An integrator of test stations sells leak and blockage checks to makers of disposable wound irrigation guns. It already has the test instrument. It now needs the pneumatic fixture that stands beside it on the bench, holds one gun, brings test air to its two hoses and works its two triggers while the instrument measures.

Each station is fitted to one customer's gun, so whatever touches the gun must be exchangeable without disturbing the rest. The operator loads and unloads by hand, without tools. Nothing may advance unless both hands are on the controls, and they must stay there until the advance ends. A stop, or loss of electric power, must draw everything back.

| Item | Target or limit |
|---|---|
| Volume | 20 a year |
| Build cost | 4,000 euro each, including any tooling |
| Space, without gun and service lines | 500 mm wide, 550 deep, 500 high |
| Mass | 15 kg at most; one person carries it |
| Gun | 0.25 kg; handle 44 mm wide; barrel line at 60° to the handle; lance 5.5 mm |
| Triggers | two, 23 mm apart, worked separately; 4 mm travel, up to 40 N each |
| Irrigation hose end | ISO 80369-7 female hub, 7.8 mm across, on a 6.7 mm neck |
| Suction hose end | 9.7 mm body with a 20 mm flange |
| Test air | up to 1 bar, to either hose |
| Advance of all motions | within 2 s |
| Supply | shop air, 6 to 8 bar, 8 mm tube; 24 V DC from the instrument, 20 W at most |
| Duty | 200,000 guns a year, dry and indoors; worn sealing faces changed on site in 10 minutes |

**Design reasoning**

The gun makes two demands. Its triggers need a push of up to 40 N over 4 mm, one at a time. Its hose ends need a push that seals 1 bar, which is a small load: over an 8.5 mm socket, 0.1 MPa × 57 mm² is 6 N. Squeezing the seal takes far more. For a soft polyurethane face pressed in by 0.5 mm I estimate 35 to 75 N at the irrigation hub and 45 to 60 N at the suction flange, still to be tested. So the seals size the cylinders, not the triggers.

**Four pushes, one bore**

At 0.5 MPa a 16 mm bore gives 0.5 × 201 = 100 N, and about 90 N after seal friction. A 12 mm bore gives 57 N, or 51 N after friction. That works a trigger but could stall on the front seal before the rod reaches its stop. I want every rod to end on its own bumper, because then the squeeze and the test volume repeat. So all four are double-acting 16 mm free-mount cylinders of one family.

Guided cylinders would hold the seals truer, but they cost more and take more room. The hub has 0.35 mm of room all round in its socket, (8.5 − 7.8)/2, and I expect to hold the seal within 0.15 mm of its line by keying the cylinder to its riser. A plain rod is enough. It can turn, but the sealing faces are round, so only the air tap swings.

The pushers have a 25 mm stroke: 21 mm of clear air for loading, then 4 mm on the trigger. The front connector has a 20 mm stroke and opens 15.5 mm in front of the hub. With the same stroke the rear seal would run 2.5 mm into an empty holder, so that cylinder is ordered with a 5 mm spacer and stops 2.5 mm short. These gaps admit a finger, which is why the two-hand start matters.

**Keeping the forces in one plate**

I considered standing the blocks directly on a sheet housing. It would flex under every push, and fitting another gun would mean a new housing. Instead a 12 mm aluminium plate, 350 × 285, carries all the blocks, and the pushes close within it. Two pushers give 200 N at 40 mm above its face, or 46 mm above its middle: 9.2 N·m. Even on a strip only 44 mm wide that is about 9 MPa. The housing carries only weight and the push of hands on its buttons.

The gun lies with its handle across the fixture and its barrel toward the operator's left. A milled nest takes its heel against two lugs, a cradle takes the handle and a slotted post steadies the lance. The pushers drive the gun rearward against lugs and cradle, so little trigger travel is lost. If the nest took all 200 N, 173 N would fall on its back lug. With the lever from the nest's floor to the top of the barrel, 39.5 mm, and a section 30 × 11.5 mm, that is about 10 MPa, which 6061-T6 carries easily.

Nest, handle rest, holders and risers stand on 4 mm dowels. The lance rest needs only its two screws. Every block that touches the gun unscrews from above, the fork together with its holder.

Each hose end lies in a slot with 0.1 mm of play, under a ball plunger that clicks over it and should take about 5 N to lift out. The irrigation end sits in a phenolic fork, which is kind to a plastic hub; the suction end sits in an aluminium holder.

**Where the valves go**

Four 5/2 valves on a manifold, with their plugs, stand 84 mm high. The housing has about 92 mm inside, so they would just fit, but their tubes would need ways up through the plate and their hand overrides would be reachable only through the floor. I put them on a shelf on a 40 × 80 profile column at the rear left. The shelf overhangs left and rearward, so the space over the gun stays open. The hand overrides would bypass the start buttons, so a bent steel strap lies 1 mm over all four. It leaves gaps under 5 mm, too low for a finger, and its two screws need a hex key. The air unit hangs behind the column: a filter regulator, then a lockable valve that vents the manifold and cylinders.

Unpowered, each spring-return valve feeds the rod end and the rod retracts with 86 N before friction. Each cylinder port has a meter-out speed controller.

**Making twenty a year**

At this volume a moulded or cast housing would never repay its tool. Mine is 1.5 mm steel, laser cut, bent, welded and powder coated. Its sloped panel carries the buttons. The plate and shelf are bought ground to 12 mm, so their faces need no milling, and all the plate's locating holes are cut in one set-up from above. The blocks are milled 6061, anodised. Both connector risers are the same part. The heads are turned from stainless flat bar whose own faces serve as spanner flats. The seals are turned from polyurethane and pressed in by a plain neck. The start buttons' shrouds are turned from acetal, and the strap over the overrides is bent from 1.5 mm steel like the housing.

**Wires and tubes**

The coil supply runs through a 1 A fuse, a closed contact of the stop and one contact of each start button in series. The load is 4 × 3 W plus 0.5 W for a relay, or 0.52 A. Once the last rod has had time to come out, the relay and an instrument output bridge the start buttons, but never the stop. Releasing the stop restores nothing until both buttons are pressed again.

Eight 4 mm tubes hang from the valves in two tied bundles, four round the left of the column and four over to the right. A test tube leaves each head in a free loop that follows its stroke; the rear one runs back over the plate's edge and round the right side. The coil leads run down to a gland in the rear wall.

**Building and servicing it**

The housing is welded and coated, then gets its buttons and terminal rail. Pusher riser and column are screwed to the plate from below before the plate goes on, because afterwards the floor frame stands under the column's screws. Blocks, cylinders, air unit, shelf, valves and the strap over their overrides follow, then feet and cover. With a gun loaded, each head is set on its rod thread to 0.5 mm of squeeze and locked by a nut. To change a seal, the operator shuts and vents the air, pulls the old neck out and presses in the new one.

**Check against the brief**

- Volume: met; no piece needs its own mould or die.
- Cost: not costed. Sheet housing, ground plate, standard cylinders and unguided rods serve it. Parts, labour and the missing sensors must be priced against the 4,000 euro before release.
- Space: met. Shelf and tubes span about 430 mm, or 450 with the one long tie tail; depth is about 490 from stop button to rearmost tube loop; the tubes arch to about 450 high.
- Mass: met on estimate. I carry 10 kg; a rough sum of the groups comes nearer 11.5. The first one must be weighed.
- Gun fit and exchange: met; the cradle is 44.4 mm wide for the 44 mm handle, the lance slot 6 mm for 5.5 mm, and the nest stands at 60°. Loading takes no tool: the gun is laid in from above and its hose ends click in. Every block that touches the gun comes off from above, and tips and seals come off their rods. A gun with its triggers elsewhere also needs another pusher riser and new holes in the plate.
- Triggers: met, 90 N against 40 N, with a cylinder each. The cradle's play can take up to 0.4 mm of the 4 mm travel; setting the tips further out on their rod threads makes that up.
- Hose ends: fit met; sealing to be tested. A seal harder than 75 Shore A could stall the rod.
- Test air to either hose: the supply is met, as each head has its own tap and tube; holding 1 bar hangs on the sealing test. The rear tap points back and 30° up; at 55° below level it would end 5 mm over the plate, with no room for a tube.
- Advance: met by calculation. 20/150 + 25/100 + 25/100 is 0.63 s, before valve delay.
- Supply: met, 13 W; the regulator brings shop air to 5 bar.
- Duty and ten-minute seal change: to be tested.
- Stop and power loss: met while there is air; the valves spring back and every rod retracts. There is no safety relay or electric dump valve, and the stop leaves the air on. One valve that sticks would keep its rod out, so this stays open: a risk assessment must settle before release whether a safety relay and monitored valves are to be added.
- Both hands on the controls: met at the start, missed until the advance ends. The wiring needs both buttons. Their centres are 286 mm apart, so 261 mm lies between the 25 mm caps, against the 260 mm that ISO 13851 asks; at 205 mm a large hand may span them. Front corners of 54 mm radius leave room for this. One arm still reaches both, so each cap lies 16 mm down in a shroud. An elbow, taken as a ball of 20 mm radius, dips only 20 − √(20² − 16.25²) = 8 mm into its rounded mouth. The shrouds take the place of the legend holders, so the green caps alone mark the start buttons. What is missed is the hold: the bridge closes by time, so the hands may leave before a rod that sticks has come out. That takes the sensors below. Also open is the reach: from the right cap to the front seal is only about 130 mm, which a hand at the 1.6 m/s of ISO 13855 covers in 0.08 s. The time a rod needs to reverse must be worked out against that; if it is longer, the buttons must stand further off or the gap needs a guard.

I also left out position sensors. The instrument sequences by time, so a rod that sticks shows only as a failed test, and may still shoot out once the buttons are bridged and the hands are free. No fixture may ship until each cylinder has an end-of-stroke sensor and a magnetic piston to trip it, and the bridge closes only when all four have answered. The drawn pistons have no magnet and the bodies may grow to hold one, so their room must be checked; the signal socket has no pin left for the sensors, so it must grow.

design.py (build123d, millimetres) builds the pieces and their assembly, and ends with product, the parts list, where each made piece names the folder of its shop programs. Its other words: bodies: what moves as one, the first standing still; joins: how the copies of a body hold; joints: a tree, each at 0 in the pose drawn; holds_by: the pair that keeps a setting, or hand, or load; stops: copies that meet at the end of a range; followers: pushed along until they touch; cables: drawn only; order: each copy with the way it comes from, and how far; show: about six seconds of the product at work; yearly: how many are made in a year; spec: the ratings, loads, sizes and flows of such a product; drives: what moves each axis; tools: tool points with their payload. Part 1 of 3:

FILE: design.py
"""Benchtop leak test fixture for a wound irrigation gun: two trigger pushers, two hose connectors, two-hand start."""
import math

from build123d import *


# ---------------------------------------------------------------- housing
WIDTH, DEPTH, FRONT = 350, 285, -50  # the plate's front edge is y = 0
CORNER_R = 54
FOOT_H, CREASE, TOP = 15, 52, 110  # heights over the bench
SLOPE = 48  # of the button panel
SHEET, BEND_R = 1.5, 1.5
WELD_GAP = 0.3  # under the panel's edge
BUTTON_X, BUTTON_UP = 143, 38  # from the middle, and up the panel from the crease; the start caps stand 261 apart, out of one hand's span
PANEL_HOLE, KEY_W, KEY_REACH = 22.6, 3.5, 24.4  # IEC 60947-5-1 mounting hole: 22.3, 3.2 and 24.1 at least once it is coated
WINDOW, WINDOW_R = (-150, 150, 32, 196), 10  # in the deck, under the plate
HEAD_HOLE = 16  # room in the deck for the column's screw heads
FOOT_X, FOOT_Y = 160, (-11, 270)
FEET = [(side * FOOT_X, y) for y in FOOT_Y for side in (-1, 1)]
FRAME_GAP, FRAME_W, FRAME_ROOM = 0.15, 24, 21  # to the walls, which are clamped onto it for welding; from the outside and from a foot's axis to the opening
COVER_INSET, COVER_ROOM = 6, 13  # the same two for the cover, which comes off between the feet
COVER_SCREWS = [(side * 161, y) for y in (60, 200) for side in (-1, 1)] + [(0, -36), (0, 271)]
REAR_Z, SOCKET_X, GLAND_X, SOCKET_HOLE, GLAND_HOLE = 48, -125, -75, 20.5, 16.5  # in the rear wall
RAIL_X, RAIL_Y, RAIL_L, RAIL_HOLES = -10, 220, 120, 104
EARTH_STUD = (-110, 215)
CLINCH_HOLE = {4: 5.4, 5: 6.4}
CORNER_X, CORNER_Y = WIDTH / 2 - CORNER_R, FRONT + CORNER_R
SIN, COS = math.sin(math.radians(SLOPE)), math.cos(math.radians(SLOPE))
PANEL_L = (TOP - CREASE) / SIN
KNEE_Y = FRONT + PANEL_L * COS
PANEL = Plane((0, FRONT, CREASE), (1, 0, 0), (0, -SIN, COS))
BUTTONS = (-BUTTON_X, 0, BUTTON_X)
STUDS = [(RAIL_X - RAIL_HOLES / 2, RAIL_Y), (RAIL_X + RAIL_HOLES / 2, RAIL_Y), EARTH_STUD]

# ---------------------------------------------------------------- holes
PITCH = {3: 0.5, 4: 0.7, 5: 0.8, 8: 1.25}
TAP_DRILL = {3: 2.5, 4: 3.3, 5: 4.2, 8: 6.8}
CLEAR = {3: 3.4, 4: 4.5, 5: 5.5, 8: 9}
COUNTERBORE = {4: 8, 5: 9.5}
POINT = 140  # drill point
LEAD_IN = 0.5
DOWEL, DOWEL_L, DOWEL_PRESS, DOWEL_SLIP, DOWEL_PILOT = 4, 12, 3.98, 4.03, 3.8  # ISO 2338
DOWEL_REAM, DOWEL_DRILL = 7, 8  # depths in the blocks
GRIP = 4.5  # metal under a sunk M5 head

# ---------------------------------------------------------------- tooling plate, column and shelf
PLATE_T, PLATE_EDGE_R = 12, 10  # plate and shelf are bought ground to thickness
PLATE_THREAD, PLATE_REAM = 10.5, 7  # depths in holes that are drilled through
BED = TOP + PLATE_T
PLATE_SCREWS = [(-120, 20), (120, 20), (-167, 219), (167, 219), (120, 273)]
PLATE_BORE, PLATE_BORE_DEEP = 10, 5.5
SPARE_HOLES = {17: [(-161, 44), (161, 44), (0, 105)], 10: [(4, 213), (102, 213), (102, 263)], 5: [(-161, 29), (161, 29)]}
COLUMN_X, COLUMN_H, CELL, COLUMN_R = -132, 186, 40, 1.5  # 40 x 80 profile, slot 8
SLOT_W, SLOT_LIP, SLOT_ROOM, SLOT_SIDE, SLOT_DEEP = 8.2, 4.5, 20, 7.5, 12.3
COLUMN_WALL, COLUMN_VOID, COLUMN_TAP = 2, 6, 18
COLUMN_Y = DEPTH - CELL / 2
CORES = [(-CELL / 2, 0), (CELL / 2, 0)]
SHELF_L, SHELF_W, SHELF_T, SHELF_CORNER = 150, 130, 12, 2
SHELF_AT = (COLUMN_X + CELL - SHELF_L / 2, DEPTH - CELL + SHELF_W / 2)
SHELF_TOP = BED + COLUMN_H + SHELF_T

# ---------------------------------------------------------------- valve bank and air unit
BANK_X, BANK_Y, VALVE_PITCH, VALVES = -155.5, 343, 22.5, 4
MANIFOLD_L, MANIFOLD_W, MANIFOLD_H, GASKET_T = 113, 58, 21, 1
MANIFOLD_HOLES = [(x, y) for x in (-51.5, 51.5) for y in (-10, 10)]
GALLERIES = [(-20, 9.5), (0, 12.5), (20, 9.5)]  # exhaust, supply, exhaust: y, z
VALVE_W, VALVE_L, VALVE_H, PILOT_L, COIL_L, COIL_H, PLUG_H = 22, 55, 35, 19, 29, 28, 27
VALVE_PORTS, VALVE_HOLES, VALVE_BORE_DEEP = [(2, -10.5), (-2, 10.5)], [(-7.5, -21), (7.5, 21)], 6
VALVE_GLAND_Z, VALVE_GLAND_L = 56, 11
COIL_FACE = -VALVE_L / 2 - PILOT_L - COIL_L
STRAP_Y, STRAP_W, STRAP_IN, STRAP_OUT, STRAP_UNDER = -38, 16, 46, 62, MANIFOLD_H + GASKET_T + VALVE_H + 4  # over the hand overrides, 1 clear of them
STRAP_HOLES = [(side * 55, STRAP_Y) for side in (-1, 1)]
VALVE_X = [(k - (VALVES - 1) / 2) * VALVE_PITCH for k in range(VALVES)]
R14, R14_PITCH, R14_L = 13.16, 1.337, 7  # ISO 7-1 R1/4 in Rc1/4, tight on the thread with sealant; the taper is left out
OUTLET_H, OUTLET_COLLAR = 12, 2.5
ELBOW_AXIS, ELBOW_REACH, ELBOW_D, ELBOW_HEX_H = 15.5, 23.5, 15, 5.5
AIR_Z, AIR_OUT, AIR_L, AIR_MODULE, AIR_SCREWS_UP, AIR_TAKE_OFF = 215, 30, 92, 40, 55, (30, -12)  # behind the column
BRACKET_T = 2

# ---------------------------------------------------------------- cylinders: free-mount type, bore 16
BORE, ROD, CYL_W, CYL_H, CYL_DEAD = 16, 6, 20, 32, 30  # body length is CYL_DEAD + stroke
CYL_REAR, CYL_FRONT = 5, 14  # from the body's ends to the bore
ROD_PLAIN, ROD_OUT, ROD_NUT = 3.5, 16, 8.5  # from the body to the thread, the tip and the nut's outer face
CYL_HOLE_END, CYL_EDGE_HOLES, CYL_FLAT_HOLES, CYL_END_HOLES, CYL_BORE_DEEP = 7, 12, 18, 25, 5.5
ROD_TAP, ROD_DRILL = 9.5, 12  # tips and heads are set on the thread, 1 in to 2.5 out, and locked by the nut
PORT_REAR, PORT_FRONT = 11.5, 16.5
SEAL_PRELOAD = 0.25  # the seals are drawn free
BUSH, BUSH_D, BUMPER_D, BUMPER_T = (-10, -1), 7, 11, 1  # a thin wrapped rod bush between the fixing holes, measured from the body's front
ROD_GROOVE, ROD_GROOVE_D, ROD_SEAL_PLAY = (-13, -10.8), 9, 0.2  # the rod seal lies between the bore and the fixing holes
THROTTLE_AXIS, THROTTLE_REACH = 7.5, 21.5
SENSOR_GROOVE = (9.1, 12.1)  # the lips of its mouth, from the cylinder's axis
RIB_H, RIB_PLAY, RIB_LEAD_IN = 2.5, 0.05, 0.4  # a rib on each riser sets its cylinders in line
PUSHER_STROKE, CONNECTOR_STROKE = 25, 20
STROKE_SPACER = 5  # the rear cylinder is ordered with its maker's spacer, and stops 2.5 short of an empty holder
REAR_STROKE = CONNECTOR_STROKE - STROKE_SPACER
PRESSURE, EFFICIENCY = 0.5, 0.9  # MPa, and the share of the thrust that the seals' friction leaves

# ---------------------------------------------------------------- pushers
PUSHER_X, PUSHER_PITCH, PUSHER_Y = -69, 23, 55
PUSHER_RISER_W, PUSHER_RISER_H = 44, 24
PUSHER_RISER_L = CYL_DEAD + PUSHER_STROKE
PUSHER_RISER_SCREWS, PUSHER_RISER_DOWELS = [(0, -17), (0, 9)], [(-14, -17), (14, 9)]  # from below
PUSHER_RISER_TAPS = [(a * PUSHER_PITCH / 2 + b * CYL_EDGE_HOLES / 2, PUSHER_RISER_L / 2 - CYL_HOLE_END) for a in (-1, 1) for b in (-1, 1)]
PUSHER_RIB = (-22, 14)  # its ends; both cylinders are squeezed against it and screwed down
RISER_TAP = 10
TIP_D, TIP_L, TIP_R, TIP_FLATS, TIP_FLATS_L = 12, 16, 2, 10, 6
INSERT_D, INSERT_L, INSERT_DRILL = 6, 9.5, 11

# ---------------------------------------------------------------- connectors
CONNECTOR_Y = (73, 246)
RISER_L, RISER_W, RISER_H, RISER_R = 55, 34, 15, 4
RISER_X = (WIDTH - RISER_L) / 2
RISER_SCREWS, RISER_BORE_DEEP = [(-22.5, -12), (-22.5, 12), (19, 0)], 6
RISER_DOWELS = [(-4, 0), (9, -9)]
RISER_RIB = (-11, 23)  # its ends; it keys into a sensor groove under the cylinder, and holds the seal within 0.15 of its line
RISER_TAPS = [(RISER_L / 2 - CYL_DEAD - CONNECTOR_STROKE + CYL_HOLE_END, side * CYL_FLAT_HOLES / 2) for side in (-1, 1)]
CONNECTOR_Z = RISER_H + CYL_W / 2
HEAD_L, HEAD_PORT = 28, 17.5
HEAD_D, HEAD_AF, HEAD_TURN = (18, 25), (16, 20), (30, 210)  # front, rear: round with two flats; the tap's turn from level at the operator's side, downward: the rear one points back and 30 up
SEAT_D, SEAT_DEEP, PASSAGE, PORT_TAP = 11, 5.5, 3, 5.5
SPOT_D, SPOT_DEEP, TAP_WASHER_T = 10, 1.2, 1  # a spot face and a sealing washer under each tap
SEAL_D, SEAL_T = (16, 20), 5
SEAL_SHORE = 75  # polyurethane, Shore A: soft enough to let each rod reach its bumper
SQUEEZE = 0.5  # at the end of the stroke
NECK_D, NECK_L = 11.4, 4.5  # a plain plug that grips and seals in the head's seat and fills 80% of it
SEAL_SOCKET, SEAL_SOCKET_DEEP = 8.5, 4  # takes the ISO 80369-7 luer hub
BEAD_D, BEAD_H = 10, 1  # a narrow ring on the rear seal bears round the suction connector's bore
TAP_HEX_H, TAP_L, TAP_THREAD = 3, 12, 4.5
SEAL_X = WIDTH / 2 - CYL_DEAD - CONNECTOR_STROKE - ROD_NUT - HEAD_L - SEAL_T  # the seals' faces, rods in

# ---------------------------------------------------------------- hose holders
TOE_H = 8
FRONT_HOLDER_X, FRONT_HOLDER_T, FRONT_HOLDER_L, FRONT_HOLDER_W = 54, 12, 40, 20
FRONT_HOLDER_SCREWS, FRONT_HOLDER_DOWELS = [(0, -15), (0, 15)], [(0, -8), (0, 8)]
HOLDER_TOP, FORK_T, FORK_SLOT = 40, 13, 6.8
EAR_TOPS = (CONNECTOR_Z, CONNECTOR_Z - 3)  # front, rear: the fork goes in one way round, and has room for its plunger
TONGUE_W, TONGUE_H, TONGUE_PLAY, FORK_BORE_DEEP = 14, 12, 0.2, 5
SPIGOT_SEAT, SPIGOT_PLAY, SPIGOT_H, SPIGOT_SEAT_DEEP = 8, 0.1, 2.5, 3  # under the tongue: it takes the connector's push
SLOT_PLAY = 0.1  # the hose ends lie on the slots' floors
SLOT_Z = CONNECTOR_Z + SLOT_PLAY / 2
REAR_HOLDER_X, REAR_HOLDER_L, REAR_HOLDER_W, REAR_HOLDER_BODY, REAR_SLOT = 41, 50, 50, 26, 9.8
REAR_HOLDER_SCREWS = [(-20, -19), (REAR_HOLDER_L / 2, -19), (0, 19)]  # the second stands in an open notch
REAR_HOLDER_DOWELS = [(-17, 0), (17, 0)]
LUER_BACK, SUCTION_BACK = 16, 20
SUCTION_FLANGE = SEAL_X - REAR_STROKE + SQUEEZE - REAR_HOLDER_X - REAR_HOLDER_L / 2  # the seal closes on it at the end of the stroke
LUER_OUT = SEAL_X - CONNECTOR_STROKE + SEAL_SOCKET_DEEP + SQUEEZE - FRONT_HOLDER_X - FORK_T / 2  # the seal closes on it at the end of the stroke
# A ball plunger in the rear wall of each slot bears on the hose end above its middle: it clicks in, and takes about 5 N to lift out
PLUNGER_D, PLUNGER_L, PLUNGER_BALL, PLUNGER_STROKE, PLUNGER_SUNK = 4, 9, 2.5, 0.8, 0.1  # 4 to 9 N; its nose lies under the wall's face
PLUNGER_X, PLUNGER_UP = (0, (REAR_HOLDER_L - SUCTION_BACK) / 2), (2, 2.3)  # front, rear: along the slot, and over the hose end's axis

# ---------------------------------------------------------------- nest: x along the gun's barrel, from its bend
BEND_AT, BARREL_ANGLE, GUN_Z = (-100, 178), 60, 40
NEST_FRONT, NEST_BACK, NEST_SIDE, NEST_SLOT, NEST_FLOOR = -77, 37, 27, 16.1, 22  # the gun lies against the lugs and the cradle, so that no stroke is lost
NEST_SILL, NEST_SILL_END, NEST_WALL_END = 27, -69, -30
NEST_FOOT_OUT, NEST_FOOT_END, NEST_FOOT_H, NEST_FOOT_R = 41, -53, 10, 4
LUG_H, LUG_FRONT, LUG_FACE, LUG_SIDE, LUG_R, NEST_R = 70, -4, 25.5, -14, 5.5, 9.5
LUG_EDGE_R, TOP_CHAMFER = 1.5, 1  # the lugs' upright edges; the tops of lugs and lance rest
NEST_SCREWS, NEST_DOWELS = [(-63, -34), (8, 0)], [(-55, 0), (-8, 0)]
HANDLE_REST_X, HANDLE_REST_W, HANDLE_REST_L, HANDLE_REST_CORNER = -21.5, 28, 102, 3
CRADLE_W, CRADLE_DEEP, CRADLE_R = 44.4, 14.5, 8
HANDLE_REST_SCREWS, HANDLE_REST_DOWELS = [(0, -38), (0, 38)], [(0, -24), (0, 24)]
LANCE_REST_AT, LANCE_REST_L, LANCE_REST_W, LANCE_REST_T, LANCE_REST_H = -122, 32, 15, 10, 44
LANCE_TOE_H, LANCE_SLOT, LANCE_REST_BORE_DEEP, LANCE_ROOT_R = 10, 6, 4.5, 2
LANCE_REST_SCREWS = [(-10.5, 0), (10.5, 0)]
NOSE_BACK, NOSE_FRONT, NOSE_UP, LANCE_D, LANCE_L, LANCE_DROOP = -52, -85, 2, 5.5, 215, 2.5
HANDLE_SEAM, HANDLE_END, TRIGGER_TRAVEL = 95, 107, 4
COVER_SEAM, COVER_SEAM_R, SEAM = 52, 16, 0.5  # the rounded end of the handle's cover; width and depth of the seams
HANDLE = [(-4, -14, 14, 13), (12, -16, 15, 14), (28, -17, 15, 14.5), (44, -17.5, 18, 14.7), (60, -21, 21.5, 14.8), (76, -22, 22, 14.8), (92, -21.5, 21.5, 14.6), (HANDLE_END, -18, 18, 12.5)]  # x, y0, y1, half height
BARREL = [(NOSE_BACK, 14, -14, 18), (-42, 15.8, -17.5, 20.5), (-30, 16, -18.3, 21), (-18, 16, -18.3, 21), (-6, 16, -18.3, 21.5), (6, 16, -18, 21.5), (15, 14.5, -16, 19), (22, 10, -11.5, 13.5), (25.5, 4, -5, 6)]  # x, half width, z0, z1
NOSE = [(NOSE_FRONT, 12, 12), (-77, 12.7, 12.8), (-69, 13.5, 14.5), (-60, 14.3, 18), (NOSE_BACK, 14.8, 20.5)]  # x, radius at the flats and at the ribs
TRIGGER_Y = PUSHER_Y + PUSHER_RISER_L + ROD_NUT + TIP_L + PUSHER_STROKE - TRIGGER_TRAVEL - BEND_AT[1]
TRIGGER_X = [PUSHER_X + side * PUSHER_PITCH / 2 - BEND_AT[0] for side in (-1, 1)]
HOSE_OUTLETS = [(4, 1, 8), (-7, 1, 6)]  # y, z, diameter

# ---------------------------------------------------------------- controls
LEGEND_T, LEGEND_W, LEGEND_DOWN, LABEL = 2, 31, 33.5, (26, 10.5)
BEZEL_D, BEZEL_H, COLLAR_H, CAP_D, START_TRAVEL = 29.5, 12, 4, 25, 4
SHROUD_D, SHROUD_BORE, SHROUD_H, SHROUD_KEY = 35, 30.5, 28, 4.6  # keeps an elbow off the start cap; the last is a drilled notch for the button's key
STOP_D, STOP_RISE, STOP_COLLAR, STOP_TRAVEL = 40, 39, 11, 5
BARREL_D, BARREL_L, BLOCK_DEEP, BLOCK_L, BLOCK_PITCH = 22, 16, 50, 38, 10
RAIL_W, RAIL_H, RAIL_T = 35, 7.5, 1  # EN 60715 top hat rail
TERMINALS, TERMINAL_W, TERMINAL_L, TERMINAL_ENTRY, FUSE_W, FUSE_L, RELAY_W, RELAY_L, CLAMP_W = 9, 5.2, 48, 24, 8, 58, 16, 68, 8
RELAY_ENTRIES = {"A1": (4, -1, 16), "A2": (-4, -1, 16), "14": (-4, -1, 27), "11": (0, 1, 27)}  # x, end, z
SOCKET_PINS, SOCKET_PIN_R, SOCKET_BACK = 12, 6.5, 13
FOOT_D, FOOT_SOLE, FOOT_HOLE, FOOT_SINK, FOOT_SEAT = 20, 17, 4.3, 9, 4.2

LOW, HIGH = (Align.CENTER, Align.CENTER, Align.MIN), (Align.CENTER, Align.CENTER, Align.MAX)
CUT = Mode.SUBTRACT
FLIP = Rot(180, 0, 0)


# ================================================================ features
def outline(points):
    """A face through corners (x, y) or (x, y, radius)."""
    with BuildSketch(mode=Mode.PRIVATE) as sketch:
        with BuildLine():
            Polyline(*[p[:2] for p in points], close=True)
        make_face()
        for x, y, r in (p for p in points if len(p) > 2):
            fillet(sketch.vertices().sort_by_distance((x, y, 0))[0], r)
    face = sketch.sketch.face()
    return face if face.normal_at().Z > 0 else -face


def rectangle(x0, x1, y0, y1, r=0):
    return [(x, y, r) if r else (x, y) for x, y in ((x0, y0), (x1, y0), (x1, y1), (x0, y1))]


def cut_corners(length, width, corner):
    """A centred rectangle with its corners cut at 45 degrees."""
    x, y, c = length / 2, width / 2, corner
    return [(c - x, -y), (x - c, -y), (x, c - y), (x, y - c), (x - c, y), (c - x, y), (-x, y - c), (-x, c - y)]


def down(points, z):
    """Places for holes that go down from height z."""
    return Locations(*[Pos(x, y, z) for x, y in points])


def up(points, z=0):
    """Places for holes that go up from height z."""
    return Locations(*[Pos(x, y, z) * FLIP for x, y in points])


def sunk(d, depth):
    Cylinder(d / 2, depth, align=HIGH, mode=CUT)


def drilled(d, depth):
    sunk(d, depth)
    with Locations((0, 0, -depth)):
        Cone(0, d / 2, d / 2 / math.tan(math.radians(POINT / 2)), align=HIGH, mode=CUT)


def lead_in(d, size=LEAD_IN):
    Cone(d / 2, d / 2 + size, size, align=HIGH, mode=CUT)


def tapped(d, thread, depth=None):
    drilled(TAP_DRILL[d], depth or thread + 3 * PITCH[d])
    sunk(d, thread)


def tapped_through(d, thread, depth):
    sunk(TAP_DRILL[d], depth)
    sunk(d, thread)


def dowel_holes(points):
    with up(points):
        drilled(DOWEL_PILOT, DOWEL_DRILL)
        sunk(DOWEL_SLIP, DOWEL_REAM)
        lead_in(DOWEL_SLIP)


def block(x0, x1, y0, y1, z0, z1, mode=Mode.ADD):
    with Locations(((x0 + x1) / 2, (y0 + y1) / 2, (z0 + z1) / 2)):
        Box(x1 - x0, y1 - y0, z1 - z0, mode=mode)


def rod(d, z0, z1, mode=Mode.ADD):
    with Locations((0, 0, z0)):
        Cylinder(d / 2, z1 - z0, align=LOW, mode=mode)


def hexagon(af, z0, z1, mode=Mode.ADD):
    """A hexagon with flats toward y."""
    corners = [(af / math.sqrt(3) * math.cos(math.radians(a)), af / math.sqrt(3) * math.sin(math.radians(a))) for a in range(0, 360, 60)]
    extrude(Pos(0, 0, z0) * outline(corners), z1 - z0, mode=mode)


def turned(points, mode=Mode.ADD):
    """A body of revolution about z through corners (radius, z)."""
    revolve(Plane.XZ * outline(points), Axis.Z, mode=mode)


def along_x(points, x0, x1, mode=Mode.ADD):
    """A section through corners (y, z), drawn along x."""
    extrude(Plane.YZ.offset(x0) * outline(points), x1 - x0, mode=mode)


def mirrored(points):
    """Corners of the half at +x, followed by their mirror images."""
    return points + [(-p[0], *p[1:]) for p in reversed(points)]


def u_slot(width, centre, top, x0, x1):
    """A slot along x, open upward, with a half-round floor about the height centre."""
    block(x0, x1, -width / 2, width / 2, centre, top, CUT)
    with Locations(Plane.YZ * Pos(0, centre)):
        rod(width, x0, x1, CUT)


def rib(corners, z):
    """A locating rib on the face at height z, with its lead-in."""
    top = extrude(Pos(0, 0, z) * outline(corners), RIB_H)
    chamfer(top.edges().group_by(Axis.Z)[-1], RIB_LEAD_IN)


def knurl(d, z0, z1, teeth):
    with PolarLocations(d / 2, teeth):
        rod(0.5, z0, z1, CUT)


def placed(place, points):
    return [tuple((place * Pos(x, y)).position)[:2] for x, y in points]


# ================================================================ where the blocks stand on the plate
NEST = Pos(*BEND_AT) * Rot(0, 0, BARREL_ANGLE)
LANCE_REST = NEST * Pos(LANCE_REST_AT, 0)
HANDLE_REST = Pos(HANDLE_REST_X, BEND_AT[1])
PUSHER_RISER = Pos(PUSHER_X, PUSHER_Y + PUSHER_RISER_L / 2)
RISERS = [Pos(RISER_X, y) for y in CONNECTOR_Y]
FRONT_HOLDER, REAR_HOLDER = Pos(FRONT_HOLDER_X, CONNECTOR_Y[0]), Pos(REAR_HOLDER_X, CONNECTOR_Y[1])
COLUMN = Pos(COLUMN_X, COLUMN_Y)
PLATE_TAPS = {
    5: placed(NEST, NEST_SCREWS) + placed(HANDLE_REST, HANDLE_REST_SCREWS) + placed(FRONT_HOLDER, FRONT_HOLDER_SCREWS) + placed(REAR_HOLDER, REAR_HOLDER_SCREWS),
    4: placed(LANCE_REST, LANCE_REST_SCREWS) + [p for riser in RISERS for p in placed(riser, RISER_SCREWS)],
}
PLATE_CLEAR = {5: PLATE_SCREWS + placed(PUSHER_RISER, PUSHER_RISER_SCREWS), 8: placed(COLUMN, CORES)}
PLATE_DOWELS = [p for place, points in ((NEST, NEST_DOWELS), (HANDLE_REST, HANDLE_REST_DOWELS), (PUSHER_RISER, PUSHER_RISER_DOWELS), *((riser, RISER_DOWELS) for riser in RISERS),
                                        (FRONT_HOLDER, FRONT_HOLDER_DOWELS), (REAR_HOLDER, REAR_HOLDER_DOWELS)) for p in placed(place, points)]
SHELF_CLEAR = placed(Pos(COLUMN_X - SHELF_AT[0], COLUMN_Y - SHELF_AT[1]), CORES)
SHELF_TAPS = placed(Pos(BANK_X - SHELF_AT[0], BANK_Y - SHELF_AT[1]), MANIFOLD_HOLES + STRAP_HOLES)


# ================================================================ housing
def plan(inset, rear_r=0):
    """The housing's outline seen from above, drawn in by inset."""
    x, rear = WIDTH / 2 - inset, DEPTH - inset
    return mirrored([(x, FRONT + inset, CORNER_R - inset), (x, rear, rear_r) if rear_r else (x, rear)])


def wall_height(angle):
    """Top of the wall, under the panel's edge, where the corner has turned by angle from the front."""
    turn = math.cos(math.radians(angle))
    y = CORNER_Y - CORNER_R * turn + SHEET * SIN * turn**2
    return CREASE + (y - FRONT) * SIN / COS - SHEET / COS - WELD_GAP


def make_housing_wall():
    with BuildPart() as wall:
        extrude(Pos(0, 0, FOOT_H) * outline(plan(0)), TOP - SHEET - FOOT_H)
        extrude(outline(plan(SHEET)), TOP, mode=CUT)
        block(-WIDTH, WIDTH, DEPTH - SHEET, DEPTH, 0, TOP, CUT)
        along_x([(DEPTH - SHEET - 2 * BEND_R, TOP), (DEPTH, TOP), (DEPTH, TOP - SHEET - 2 * BEND_R)], -WIDTH, WIDTH, CUT)  # clears the deck's bend
        block(-CORNER_X, CORNER_X, FRONT - SHEET, CORNER_Y, wall_height(0), TOP, CUT)
        for side in (-1, 1):
            sections = []
            for angle in range(0, 91, 6):
                out = Vector(side * math.sin(math.radians(angle)), -math.cos(math.radians(angle)), 0)
                radial = Plane((side * CORNER_X, CORNER_Y, 0), out, out.cross(Vector(0, 0, 1)))
                sections.append(radial * outline(rectangle(CORNER_R - 5, CORNER_R + 5, wall_height(angle), TOP + 20)))
            loft(sections, mode=CUT)
    return wall.part


def make_housing_deck():
    """Button panel, top and rear wall in one sheet."""
    inner_knee = KNEE_Y + SHEET * math.tan(math.radians(SLOPE / 2))
    with BuildPart() as deck:
        along_x([(FRONT, CREASE), (KNEE_Y, TOP, BEND_R + SHEET), (DEPTH, TOP, BEND_R + SHEET), (DEPTH, FOOT_H), (DEPTH - SHEET, FOOT_H),
                 (DEPTH - SHEET, TOP - SHEET, BEND_R), (inner_knee, TOP - SHEET, BEND_R), (FRONT + SHEET * SIN, CREASE - SHEET * COS)], -WIDTH / 2, WIDTH / 2)
        with BuildSketch(PANEL):  # the panel's ends follow the rolled corners
            with Locations((0, CORNER_R / COS / 2 - 1)):
                Rectangle(WIDTH + 10, CORNER_R / COS)
                Rectangle(2 * CORNER_X, CORNER_R / COS, mode=CUT)
            with Locations((-CORNER_X, CORNER_R / COS), (CORNER_X, CORNER_R / COS)):
                Ellipse(CORNER_R, CORNER_R / COS, mode=CUT)
        extrude(amount=20, both=True, mode=CUT)
        with BuildSketch(PANEL):
            with Locations(*[(x, BUTTON_UP) for x in BUTTONS]):
                Circle(PANEL_HOLE / 2)
                Rectangle(KEY_W, KEY_REACH - PANEL_HOLE / 2, align=(Align.CENTER, Align.MIN))
        extrude(amount=-SHEET, mode=CUT)
        extrude(Pos(0, 0, TOP) * outline(rectangle(*WINDOW, WINDOW_R)), -SHEET, mode=CUT)
        for d, points in ((CLINCH_HOLE[5], PLATE_SCREWS), (HEAD_HOLE, PLATE_CLEAR[8]), (4, STUDS)):
            with down(points, TOP):
                sunk(d, SHEET)
        for x, d in ((SOCKET_X, SOCKET_HOLE), (GLAND_X, GLAND_HOLE)):
            with Locations(Pos(x, DEPTH, REAR_Z) * Rot(-90, 0, 0)):
                sunk(d, SHEET)
    return deck.part


def between_feet(inset, room, front_r, r=5):
    """An outline that stays inset from the walls and room from the feet."""
    x, narrow, (y0, y1) = WIDTH / 2 - inset, FOOT_X - room, FOOT_Y
    return mirrored([(narrow, FRONT + inset, front_r), (narrow, y0 + room, r), (x, y0 + room, r), (x, y1 - room, r), (narrow, y1 - room, r), (narrow, DEPTH - inset, r)])


FRAME_OUTLINE, FRAME_WINDOW = plan(SHEET + FRAME_GAP, 1), between_feet(FRAME_W, FRAME_ROOM, CORNER_R / 5)
COVER_OUTLINE = between_feet(COVER_INSET, COVER_ROOM, CORNER_R / 2)


def make_floor_frame():
    with BuildPart() as frame:
        extrude(outline(FRAME_OUTLINE), SHEET)
        extrude(outline(FRAME_WINDOW), SHEET, mode=CUT)
        with down(FEET + COVER_SCREWS, SHEET):
            sunk(CLINCH_HOLE[4], SHEET)
    return frame.part


def make_start_shroud():
    """A cup in the legend holder's place, clamped under the button's collar."""
    with BuildPart() as shroud:
        turned([(PANEL_HOLE / 2, -LEGEND_T), (SHROUD_D / 2, -LEGEND_T), (SHROUD_D / 2, SHROUD_H, 1), (SHROUD_BORE / 2, SHROUD_H, 1), (SHROUD_BORE / 2, 0), (PANEL_HOLE / 2, 0)])
        with down([(0, PANEL_HOLE / 2)], 0):
            sunk(SHROUD_KEY, LEGEND_T)
    return shroud.part


def make_bottom_cover():
    with BuildPart() as cover:
        extrude(outline(COVER_OUTLINE), SHEET)
        with down(COVER_SCREWS, SHEET):
            sunk(CLEAR[4], SHEET)
    return cover.part


# ================================================================ plate, column and shelf
def make_tooling_plate():
    with BuildPart() as plate:
        along_x([(0, 0), (DEPTH, 0), (DEPTH, PLATE_T), (0, PLATE_T, PLATE_EDGE_R)], -WIDTH / 2, WIDTH / 2)
        for d, points in SPARE_HOLES.items():
            with down(points, PLATE_T):
                sunk(d, PLATE_T)
                lead_in(d)
        for d, points in PLATE_CLEAR.items():
            with down(points, PLATE_T):
                sunk(CLEAR[d], PLATE_T)
        with down(PLATE_SCREWS, PLATE_T):
            sunk(PLATE_BORE, PLATE_BORE_DEEP)
            lead_in(PLATE_BORE)
        for d, points in PLATE_TAPS.items():
            with down(points, PLATE_T):
                tapped_through(d, PLATE_THREAD, PLATE_T)
        with down(PLATE_DOWELS, PLATE_T):
            sunk(DOWEL_PILOT, PLATE_T)
            sunk(DOWEL_PRESS, PLATE_REAM)
            lead_in(DOWEL_PRESS)
    return plate.part


def column_section():
    """Outline and voids of the slotted profile, without its two cores."""
    floor = SLOT_ROOM / 2 - (SLOT_DEEP - SLOT_SIDE)
    half = [(SLOT_W / 2, 0), (SLOT_W / 2, SLOT_LIP), (SLOT_ROOM / 2, SLOT_LIP), (SLOT_ROOM / 2, SLOT_SIDE), (floor, SLOT_DEEP)]
    slot = [(-a, b) for a, b in half] + half[::-1]
    side = [(x + a, b - CELL / 2) for x, _ in CORES for a, b in slot] + [(CELL, -CELL / 2, COLUMN_R)] + [(CELL - b, a) for a, b in slot] + [(CELL, CELL / 2, COLUMN_R)]
    inner, reach = CELL / 2 - COLUMN_WALL, CELL / 2 - SLOT_ROOM / 2 - COLUMN_WALL
    middle = mirrored([(reach, -inner), (reach, COLUMN_VOID - inner), (reach + COLUMN_VOID, 2 * COLUMN_VOID - inner), (reach + COLUMN_VOID, inner - 2 * COLUMN_VOID), (reach, inner - COLUMN_VOID), (reach, inner)])
    corners = [[(a * x, b * y) for x, y in rectangle(CELL - COLUMN_WALL - COLUMN_VOID, CELL - COLUMN_WALL, inner - COLUMN_VOID, inner)] for a in (-1, 1) for b in (-1, 1)]
    return side + [(-p[0], -p[1], *p[2:]) for p in side], [middle, *corners]


def make_column():
    rim, voids = column_section()
    with BuildPart() as column:
        extrude(outline(rim), COLUMN_H)
        for void in voids:
            extrude(outline(void), COLUMN_H, mode=CUT)
        with down(CORES, COLUMN_H):
            sunk(TAP_DRILL[8], COLUMN_H)
            sunk(8, COLUMN_TAP)
        with up(CORES):
            sunk(8, COLUMN_TAP)
    return column.part


def make_override_cover():
    """A bent strap over the valves' hand overrides; it spans along y."""
    with BuildPart() as cover:
        along_x(mirrored([(STRAP_IN + SHEET, STRAP_UNDER + SHEET, BEND_R + SHEET), (STRAP_IN + SHEET, SHEET, BEND_R), (STRAP_OUT, SHEET), (STRAP_OUT, 0),
                          (STRAP_IN, 0, BEND_R + SHEET), (STRAP_IN, STRAP_UNDER, BEND_R)]), -STRAP_W / 2, STRAP_W / 2)
        with down([(0, x) for x, _ in STRAP_HOLES], SHEET):
            sunk(CLEAR[4], SHEET)
    return cover.part


SHELF_OUTLINE = cut_corners(SHELF_L, SHELF_W, SHELF_CORNER)


def make_shelf():
    with BuildPart() as shelf:
        extrude(outline(SHELF_OUTLINE), SHELF_T)
        with down(SHELF_CLEAR, SHELF_T):
            sunk(CLEAR[8], SHELF_T)
        with down(SHELF_TAPS, SHELF_T):
            tapped_through(4, PLATE_THREAD, SHELF_T)
    return shelf.part


# ================================================================ nest, rests, risers and holders
NEST_OUTLINE = [(NEST_FRONT, -NEST_FOOT_OUT, NEST_FOOT_R), (NEST_FOOT_END, -NEST_FOOT_OUT, NEST_FOOT_R), (NEST_FOOT_END, -NEST_SIDE, NEST_R),
                (NEST_BACK, -NEST_SIDE), (NEST_BACK, NEST_SIDE), (NEST_FRONT, NEST_SIDE)]
NEST_LEFT_WALL = [(NEST_FRONT, NEST_SLOT), (LUG_FACE, NEST_SLOT, NEST_R), (LUG_FACE, LUG_SIDE), (NEST_BACK, LUG_SIDE), (NEST_BACK, NEST_SIDE), (NEST_FRONT, NEST_SIDE)]
NEST_RIGHT_WALL = rectangle(NEST_FRONT, NEST_WALL_END, -NEST_SIDE, -NEST_SLOT)
NEST_SIDE_LUG = [(LUG_FRONT, NEST_SLOT, LUG_EDGE_R), (LUG_FACE, NEST_SLOT), (LUG_FACE, NEST_SIDE), (LUG_FRONT, NEST_SIDE, LUG_EDGE_R)]
NEST_BACK_LUG = [(LUG_FACE, LUG_SIDE, LUG_EDGE_R), (NEST_BACK, LUG_SIDE, LUG_EDGE_R), (NEST_BACK, NEST_SLOT), (LUG_FACE, NEST_SLOT)]


def make_gun_nest():
    with BuildPart() as nest:
        extrude(outline(NEST_OUTLINE), NEST_FOOT_H)
        block(NEST_FRONT, NEST_BACK, -NEST_SIDE, NEST_SIDE, 0, NEST_FLOOR)
        block(NEST_FRONT, NEST_WALL_END, -NEST_SLOT, NEST_SLOT, 0, NEST_SILL)
        extrude(Pos(0, 0, NEST_FLOOR) * outline(rectangle(NEST_SILL_END, 0, -NEST_SLOT, NEST_SLOT, NEST_R)), NEST_SILL, mode=CUT)
        for wall in (NEST_LEFT_WALL, NEST_RIGHT_WALL):
            extrude(outline(wall), GUN_Z)
        with BuildSketch(Plane.XY.offset(GUN_Z)):  # two lugs take the heel of the gun, with a web where they meet
            with Locations((LUG_FACE, NEST_SLOT)):
                Rectangle(2 * LUG_R, 2 * LUG_R)
                with Locations((-LUG_R, -LUG_R), (LUG_R, LUG_R)):
                    Circle(LUG_R, mode=CUT)
            for lug in (NEST_SIDE_LUG, NEST_BACK_LUG):
                add(outline(lug))
        extrude(amount=LUG_H - GUN_Z)
        chamfer(nest.edges().group_by(Axis.Z)[-1], TOP_CHAMFER)
        for point, top in zip(NEST_SCREWS, (NEST_FOOT_H, NEST_FLOOR)):
            with down([point], top):
                sunk(CLEAR[5], top)
                sunk(COUNTERBORE[5], top - GRIP)
        dowel_holes(NEST_DOWELS)
    return nest.part


HANDLE_REST_OUTLINE = cut_corners(HANDLE_REST_W, HANDLE_REST_L, HANDLE_REST_CORNER)


def make_handle_rest():
    with BuildPart() as rest:
        extrude(outline(HANDLE_REST_OUTLINE), GUN_Z)
        along_x(mirrored([(CRADLE_W / 2, GUN_Z - CRADLE_DEEP, CRADLE_R), (CRADLE_W / 2, GUN_Z)]), -HANDLE_REST_W, HANDLE_REST_W, CUT)
        with down(HANDLE_REST_SCREWS, GUN_Z):
            sunk(CLEAR[5], GUN_Z)
            sunk(COUNTERBORE[5], GUN_Z - GRIP)
            lead_in(COUNTERBORE[5])
        dowel_holes(HANDLE_REST_DOWELS)
    return rest.part


def make_lance_rest():
    with BuildPart() as rest:
        block(-LANCE_REST_L / 2, LANCE_REST_L / 2, -LANCE_REST_W / 2, LANCE_REST_W / 2, 0, LANCE_TOE_H)
        block(-LANCE_REST_T / 2, LANCE_REST_T / 2, -LANCE_REST_W / 2, LANCE_REST_W / 2, 0, LANCE_REST_H)
        fillet(rest.edges().filter_by(Axis.Y).group_by(Axis.Z)[1].sort_by(Axis.X)[1:3], LANCE_ROOT_R)
        chamfer(rest.edges().group_by(Axis.Z)[-1], TOP_CHAMFER)
        u_slot(LANCE_SLOT, GUN_Z, LANCE_REST_H, -LANCE_REST_T, LANCE_REST_T)
        with down(LANCE_REST_SCREWS, LANCE_TOE_H + LANCE_ROOT_R):
            sunk(CLEAR[4], LANCE_TOE_H + LANCE_ROOT_R)
            sunk(COUNTERBORE[4], LANCE_REST_BORE_DEEP + LANCE_ROOT_R)
    return rest.part


PUSHER_RISER_OUTLINE = cut_corners(PUSHER_RISER_W, PUSHER_RISER_L, 1)
PUSHER_RIB_W = PUSHER_PITCH - CYL_W - RIB_PLAY
PUSHER_RIB_OUTLINE = rectangle(-PUSHER_RIB_W / 2, PUSHER_RIB_W / 2, *PUSHER_RIB)


def make_pusher_riser():
    with BuildPart() as riser:
        extrude(outline(PUSHER_RISER_OUTLINE), PUSHER_RISER_H)
        rib(PUSHER_RIB_OUTLINE, PUSHER_RISER_H)
        with down(PUSHER_RISER_TAPS, PUSHER_RISER_H):
            tapped(4, RISER_TAP)
        with up(PUSHER_RISER_SCREWS):
            tapped(5, RISER_TAP)
        dowel_holes(PUSHER_RISER_DOWELS)
    return riser.part


RISER_OUTLINE = rectangle(-RISER_L / 2, RISER_L / 2, -RISER_W / 2, RISER_W / 2, RISER_R)
RISER_RIB_OUTLINE = rectangle(*RISER_RIB, SENSOR_GROOVE[0] + RIB_PLAY / 2, SENSOR_GROOVE[1] - RIB_PLAY / 2)


def make_connector_riser():
    with BuildPart() as riser:
        extrude(outline(RISER_OUTLINE), RISER_H)
        rib(RISER_RIB_OUTLINE, RISER_H)
        with down(RISER_SCREWS, RISER_H):
            sunk(CLEAR[4], RISER_H)
            sunk(COUNTERBORE[4], RISER_BORE_DEEP)
        with down(RISER_TAPS, RISER_H):
            sunk(4, RISER_H)
        dowel_holes(RISER_DOWELS)
    return riser.part


FORK_SEAT = CONNECTOR_Z - TONGUE_H
FORK_TONGUE, FORK_SHOULDERS = TONGUE_W - TONGUE_PLAY, [top + TONGUE_PLAY for top in EAR_TOPS]
PLUNGER_PORTS = [(x, width / 2, CONNECTOR_Z + rise) for x, width, rise in zip(PLUNGER_X, (FRONT_HOLDER_W, REAR_HOLDER_BODY), PLUNGER_UP)]


def plunger_hole(port):
    with Locations(Pos(*port) * Rot(-90, 0, 0)):
        sunk(PLUNGER_D, port[1])


def make_front_holder():
    with BuildPart() as holder:
        along_x(mirrored([(FRONT_HOLDER_L / 2, 0), (FRONT_HOLDER_L / 2, TOE_H), (FRONT_HOLDER_W / 2, TOE_H), (FRONT_HOLDER_W / 2, CONNECTOR_Z), (TONGUE_W / 2, CONNECTOR_Z), (TONGUE_W / 2, FORK_SEAT)]),
                -FRONT_HOLDER_T / 2, FRONT_HOLDER_T / 2)
        block(-FRONT_HOLDER_T, FRONT_HOLDER_T, 0, FRONT_HOLDER_W, EAR_TOPS[1], CONNECTOR_Z, CUT)
        with down(FRONT_HOLDER_SCREWS, TOE_H):
            sunk(CLEAR[5], TOE_H)
        with up([(0, 0)]):
            sunk(CLEAR[4], FORK_SEAT)
            sunk(COUNTERBORE[4], FORK_BORE_DEEP)
        with down([(0, 0)], FORK_SEAT):
            sunk(SPIGOT_SEAT, SPIGOT_SEAT_DEEP)
        dowel_holes(FRONT_HOLDER_DOWELS)
    return holder.part


def make_luer_fork():
    with BuildPart() as fork:
        block(-FORK_T / 2, FORK_T / 2, -FORK_TONGUE / 2, FORK_TONGUE / 2, FORK_SEAT, HOLDER_TOP)
        block(-FORK_T / 2, FORK_T / 2, -FRONT_HOLDER_W / 2, 0, FORK_SHOULDERS[0], HOLDER_TOP)
        block(-FORK_T / 2, FORK_T / 2, 0, FRONT_HOLDER_W / 2, FORK_SHOULDERS[1], HOLDER_TOP)
        u_slot(FORK_SLOT, SLOT_Z, HOLDER_TOP, -FORK_T, FORK_T)
        plunger_hole(PLUNGER_PORTS[0])
        rod(SPIGOT_SEAT - SPIGOT_PLAY, FORK_SEAT - SPIGOT_H, FORK_SEAT)
        with up([(0, 0)], FORK_SEAT - SPIGOT_H):
            sunk(4, SPIGOT_H + TONGUE_H)
    return fork.part


def make_rear_holder():
    with BuildPart() as holder:
        along_x(mirrored([(REAR_HOLDER_W / 2, 0), (REAR_HOLDER_W / 2, TOE_H), (REAR_HOLDER_BODY / 2, TOE_H), (REAR_HOLDER_BODY / 2, HOLDER_TOP)]), -REAR_HOLDER_L / 2, REAR_HOLDER_L / 2)
        u_slot(REAR_SLOT, SLOT_Z, HOLDER_TOP, -REAR_HOLDER_L, REAR_HOLDER_L)
        plunger_hole(PLUNGER_PORTS[1])
        with down(REAR_HOLDER_SCREWS, TOE_H):
            sunk(CLEAR[5], TOE_H)
        dowel_holes(REAR_HOLDER_DOWELS)
    return holder.part


# ================================================================ what the rods carry: z runs from the rod's nut toward the work
def head_blank(d, af):
    rod(d, 0, HEAD_L)
    block(-af / 2, af / 2, -d, d, 0, HEAD_L, Mode.INTERSECT)
    with up([(0, 0)]):
        tapped(5, ROD_TAP, ROD_DRILL)
    with down([(0, 0)], HEAD_L):
        sunk(SEAT_D, SEAT_DEEP)
        lead_in(SEAT_D)
        drilled(PASSAGE, HEAD_L - HEAD_PORT + 1)
    with Locations(Pos(0, d / 2 - SPOT_DEEP, HEAD_PORT) * Rot(-90, 0, 0)):
        rod(SPOT_D, 0, 2 * SPOT_DEEP, CUT)
        tapped(5, PORT_TAP, d / 2 - SPOT_DEEP - 0.5)


def make_front_head():
    with BuildPart() as head:
        head_blank(HEAD_D[0], HEAD_AF[0])
    return head.part


def make_rear_head():
    with BuildPart() as head:
        head_blank(HEAD_D[1], HEAD_AF[1])
    return head.part


def seal_blank(face, socket_deep):
    turned([(0, -NECK_L), (NECK_D / 2 - LEAD_IN, -NECK_L), (NECK_D / 2, LEAD_IN - NECK_L), (NECK_D / 2, 0), (face[0][0], 0), *face, (0, SEAL_T)])
    with down([(0, 0)], SEAL_T):
        sunk(SEAL_SOCKET, socket_deep)
        lead_in(SEAL_SOCKET)
        sunk(PASSAGE, SEAL_T + NECK_L)


FRONT_SEAL_FACE = [(SEAL_D[0] / 2, SEAL_T - LEAD_IN), (SEAL_D[0] / 2 - LEAD_IN, SEAL_T)]
REAR_SEAL_FACE = [(SEAL_D[1] / 2, SEAL_T - BEAD_H - LEAD_IN), (SEAL_D[1] / 2 - LEAD_IN, SEAL_T - BEAD_H), (BEAD_D / 2 + BEAD_H, SEAL_T - BEAD_H), (BEAD_D / 2, SEAL_T)]


def make_front_seal():
    with BuildPart() as seal:
        seal_blank(FRONT_SEAL_FACE, SEAL_SOCKET_DEEP)
    return seal.part


def make_rear_seal():
    with BuildPart() as seal:
        seal_blank(REAR_SEAL_FACE, BEAD_H)
    return seal.part


def make_pusher_tip():
    with BuildPart() as tip:
        rod(TIP_D, 0, TIP_L)
        fillet(tip.edges().sort_by(Axis.Z)[-1], TIP_R)
        for side in (-1, 1):  # flats for a spanner
            with Locations((0, side * (TIP_FLATS + TIP_D) / 2, TIP_L)):
                Box(TIP_D, TIP_D, TIP_FLATS_L, align=HIGH, mode=CUT)
        with up([(0, 0)]):
            drilled(INSERT_D, INSERT_DRILL)
    return tip.part


# ================================================================ bought: fasteners
CAP_HEAD = {3: (5.5, 2.5), 4: (7, 3), 5: (8.5, 4), 8: (13, 6)}  # ISO 4762: head, key
NUT = {4: (7, 3.2), 5: (8, 4)}  # across flats, height: ISO 4032 M4, and the cylinders' M5 rod nut
CLINCH_BODY = {4: 7.9, 5: 8.7}


def shank(d, length):
    tip = 0.12 * min(d, 5)
    return [(0, -length), (d / 2 - tip, -length), (d / 2, tip - length), (d / 2, 0)]


def make_cap_screw(d, length):
    head, key = CAP_HEAD[d]
    with BuildPart() as screw:
        turned([*shank(d, length), (head / 2, 0), (head / 2, 0.9 * d), (head / 2 - 0.1 * d, d), (0, d)])
        hexagon(key, 0.45 * d, d, CUT)
    return screw.part


def make_button_screw():
    with BuildPart() as screw:
        turned([*shank(4, 8), (3.8, 0), (3.8, 0.4), (3.4, 1), (1.6, 2.2), (0, 2.2)])
        hexagon(2.5, 0.9, 2.2, CUT)
    return screw.part


def make_nut(d):
    with BuildPart() as nut:
        hexagon(NUT[d][0], 0, NUT[d][1])
        rod(d, 0, NUT[d][1], CUT)
    return nut.part


def make_clinch_nut(d):
    with BuildPart() as nut:
        rod(CLINCH_BODY[d], 0, 2)
        rod(CLINCH_HOLE[d], -0.9, 0)
        rod(d, -1, 2, CUT)
    return nut.part


def make_insert():
    with BuildPart() as insert:
        turned(rectangle(2.5, INSERT_D / 2, -INSERT_L, 0))
    return insert.part


def make_stud():
    with BuildPart() as stud:
        rod(4, 0, 10)
        chamfer(stud.edges().sort_by(Axis.Z)[-1], 0.5)
    return stud.part


def make_dowel():
    with BuildPart() as pin:
        rod(DOWEL, 0, DOWEL_L)
        chamfer(pin.edges().filter_by(GeomType.CIRCLE), 0.4)
    return pin.part


def make_plunger_body():
    """Its nose lies on z = 0; the spring inside is left out"""
    with BuildPart() as body:
        rod(PLUNGER_D, -PLUNGER_L, 0)
        chamfer(body.edges().filter_by(GeomType.CIRCLE), 0.3)
        rod(PLUNGER_BALL - 0.02, -0.15, 0, CUT)
        rod(PLUNGER_BALL + 0.1, -0.6 * PLUNGER_L, -0.15, CUT)
        block(-PLUNGER_D, PLUNGER_D, -0.3, 0.3, -PLUNGER_L, 0.7 - PLUNGER_L, CUT)
    return body.part


def make_plunger_ball():
    with BuildPart() as ball:
        with Locations((0, 0, PLUNGER_STROKE - PLUNGER_BALL / 2)):
            Sphere(PLUNGER_BALL / 2)
    return ball.part


def make_slot_nut():
    with BuildPart() as nut:
        along_x(mirrored([(4.35, -6.4), (6.75, -4), (6.75, 0), (3.9, 0), (3.9, 1.2)]), -8, 14)
        with Locations((11.6, 0, -6)):
            Sphere(1.75)
        rod(5, -7, 2, CUT)
    return nut.part


def make_foot():
    with BuildPart() as foot:  # one piece with its moulded-in washer
        turned([(FOOT_HOLE / 2, 0), (FOOT_D / 2, 0), (FOOT_SOLE / 2, -FOOT_H, 1.5), (FOOT_SINK / 2, -FOOT_H), (FOOT_SINK / 2, -FOOT_SEAT), (FOOT_HOLE / 2, -FOOT_SEAT)])
    return foot.part


def make_cable_tie(tail):
    with BuildPart() as tie:
        rod(11.7, -1.25, 1.25)
        block(5.2, 8.8, -2.5, 2.5, -2.3, 2.3)
        block(5.2, 8.8 + tail, -0.5, 0.5, -1.25, 1.25)
        rod(9.7, -3, 3, CUT)
    return tie.part


# ================================================================ bought: cylinder, along z from its rear face, ports toward +y
def port_places(stroke):
    return PORT_REAR, CYL_DEAD + stroke - PORT_FRONT

def make_cylinder_body(stroke):
    length, (inner, outer) = CYL_DEAD + stroke, SENSOR_GROOVE
    with BuildPart() as body:
        extrude(outline(cut_corners(CYL_W, CYL_H, 0.6)), length)
        for a in (-1, 1):
            for b in (-1, 1):  # sensor grooves
                extrude(outline([(a * x, b * y, *r) for x, y, *r in ((10, inner), (9, inner), (9, 8.4), (5, 8.4, 0.8), (5, 12.8, 0.8), (9, 12.8), (9, outer), (10, outer))]), length, mode=CUT)
        turned([(0, 0), (8.5, 0), (8.5, 1), (8.9, 1), (8.9, 2), (8.5, 2), (8.5, CYL_REAR), (BORE / 2, CYL_REAR), (BORE / 2, length - CYL_FRONT), (ROD / 2 + 0.2, length - CYL_FRONT),
                (ROD / 2 + 0.2, length + ROD_GROOVE[0]), (ROD_GROOVE_D / 2, length + ROD_GROOVE[0]), (ROD_GROOVE_D / 2, length + ROD_GROOVE[1]), (ROD / 2 + 0.2, length + ROD_GROOVE[1]),
                (ROD / 2 + 0.2, length + BUSH[0]), (BUSH_D / 2, length + BUSH[0]), (BUSH_D / 2, length), (0, length)], CUT)
        ends = [(0, side * CYL_END_HOLES / 2) for side in (-1, 1)]
        with up(ends):
            sunk(4, 6)
        with down(ends, length):
            sunk(4, 6)
        for side in (-1, 1):
            with Locations(Pos(side * CYL_EDGE_HOLES / 2, CYL_H / 2, length - CYL_HOLE_END) * Rot(-90, 0, 0), Pos(side * CYL_EDGE_HOLES / 2, -CYL_H / 2, length - CYL_HOLE_END) * Rot(90, 0, 0)):
                sunk(CLEAR[4], CYL_H / 2)
                lead_in(CLEAR[4])
            with Locations(Pos(CYL_W / 2, side * CYL_FLAT_HOLES / 2, length - CYL_HOLE_END) * Rot(0, 90, 0)):
                sunk(CLEAR[4], CYL_W)
                sunk(7.5, CYL_BORE_DEEP)
        for z, end in zip(port_places(stroke), (CYL_REAR + 1, length - CYL_FRONT - 1)):
            with Locations(Pos(0, CYL_H / 2, z) * Rot(-90, 0, 0)):
                sunk(5, 4.5)
            mouth, inside = Vector(0, CYL_H / 2 - 3.8, z), Vector(0, BORE / 2 - 0.8, end)
            with Locations(Plane(inside, (1, 0, 0), mouth - inside)):
                rod(1.6, 0, (mouth - inside).length, CUT)
    return body.part


def make_cylinder_rod(stroke):
    length, piston = CYL_DEAD + stroke, CYL_DEAD - CYL_FRONT
    with BuildPart() as part:
        turned([(0, CYL_REAR + 0.5), (ROD / 2, CYL_REAR + 0.5), (ROD / 2, CYL_REAR + BUMPER_T), (BUMPER_D / 2, CYL_REAR + BUMPER_T), (BUMPER_D / 2, CYL_REAR + 2), (BORE / 2 - 0.04, CYL_REAR + 2),
                (BORE / 2 - 0.04, 9.2), (6.4, 9.2), (6.4, 11.8), (BORE / 2 - 0.04, 11.8), (BORE / 2 - 0.04, piston - 2), (BUMPER_D / 2, piston - 2),
                (BUMPER_D / 2, piston - BUMPER_T), (ROD / 2, piston - BUMPER_T), (ROD / 2, length + ROD_PLAIN), (2.5, length + ROD_PLAIN), (2.5, length + ROD_OUT - 0.5), (2, length + ROD_OUT), (0, length + ROD_OUT)])
    return part.part


def make_piston_seal():
    with BuildPart() as seal:
        turned(rectangle(6.4, BORE / 2 + SEAL_PRELOAD, 9.5, 11.5, 0.6))
    return seal.part


def make_rod_seal():
    with BuildPart() as seal:
        turned(rectangle(ROD / 2 - SEAL_PRELOAD, ROD_GROOVE_D / 2, ROD_GROOVE[0] + ROD_SEAL_PLAY, ROD_GROOVE[1] - ROD_SEAL_PLAY, 0.5))
    return seal.part


def make_rod_bush():
    with BuildPart() as bush:
        turned(rectangle(ROD / 2 + 0.02, BUSH_D / 2, *BUSH))
    return bush.part


def make_bumper():
    with BuildPart() as bumper:
        turned(rectangle(ROD / 2, BUMPER_D / 2, 0, BUMPER_T))
    return bumper.part


def make_stroke_spacer():
    with BuildPart() as spacer:
        turned(rectangle(ROD / 2, BUMPER_D / 2, 0, STROKE_SPACER))
    return spacer.part


def make_cylinder_cover():
    with BuildPart() as cover:
        turned([(0, 0.5), (3.6, 0.5), (4, 0.9), (4, 2), (8.5, 2), (8.5, CYL_REAR), (0, CYL_REAR)])
        turned(rectangle(7.5, 9, 2.7, 4.4), CUT)
    return cover.part


def make_cover_seal():
    with BuildPart() as seal:
        turned(rectangle(7.5, 8.5 + SEAL_PRELOAD, 2.95, 4.15, 0.5))
    return seal.part


def make_cylinder_circlip():
    with BuildPart() as clip:
        with BuildSketch(Plane.XY.offset(1)):
            Circle(8.9)
            with Locations((0, -0.4)):
                Circle(7.1, mode=CUT)
            with Locations((-3.7, -5.6), (3.7, -5.6)):
                Circle(1.9)
                Circle(0.8, mode=CUT)
            with Locations((0, -8)):
                Rectangle(3.8, 5, mode=CUT)
        extrude(amount=1)
    return clip.part


# ================================================================ bought: air fittings; the thread points to -z, an elbow's tube comes from +x
def make_throttle_needle():
    with BuildPart() as stud:
        turned([(0, -3.5), (2.5, -3.5), (2.5, 0), (4, 0), (4, 2.5), (2.8, 2.5), (2.8, 12), (2.5, 12), (2.5, 17), (3.5, 17), (3.5, 19), (1.3, 19), (1.3, 22), (2.8, 22), (2.8, 26, 0.6), (0, 26)])
        hexagon(8, 12, 16)
        knurl(7, 17, 19, 20)
        knurl(5.6, 22, 26, 16)
        rod(2, -3.5, THROTTLE_AXIS + 1, CUT)
        with Locations(Plane.YZ * Pos(0, THROTTLE_AXIS)):
            rod(2, 0, 4, CUT)
    return stud.part


def make_throttle_body():
    with BuildPart() as body:
        rod(9.6, 2.5, 12)
        with Locations(Plane.YZ * Pos(0, THROTTLE_AXIS)):
            rod(7, 0, 8)
            rod(9.4, 7, THROTTLE_REACH - 3.5)
            rod(7.4, THROTTLE_REACH - 7, THROTTLE_REACH, CUT)
            rod(4.2, 8, THROTTLE_REACH, CUT)
            rod(2, 0, 8, CUT)
        rod(5.6, 2, 13, CUT)
    return body.part


def make_throttle_ring():
    with BuildPart() as ring:
        with Locations(Plane.YZ * Pos(0, THROTTLE_AXIS)):
            rod(8.6, THROTTLE_REACH - 3.5, THROTTLE_REACH - 2.5)
            rod(7.4, THROTTLE_REACH - 6, THROTTLE_REACH - 3.5)
            rod(5.8, 0, THROTTLE_REACH, CUT)
    return ring.part


def make_throttle_collar():
    with BuildPart() as collar:
        with Locations(Plane.YZ * Pos(0, THROTTLE_AXIS)):
            rod(7, THROTTLE_REACH - 7, THROTTLE_REACH - 6)
            rod(5.8, THROTTLE_REACH - 6, THROTTLE_REACH)
            rod(9, THROTTLE_REACH - 1.4, THROTTLE_REACH)
            rod(4.2, 0, THROTTLE_REACH, CUT)
    return collar.part
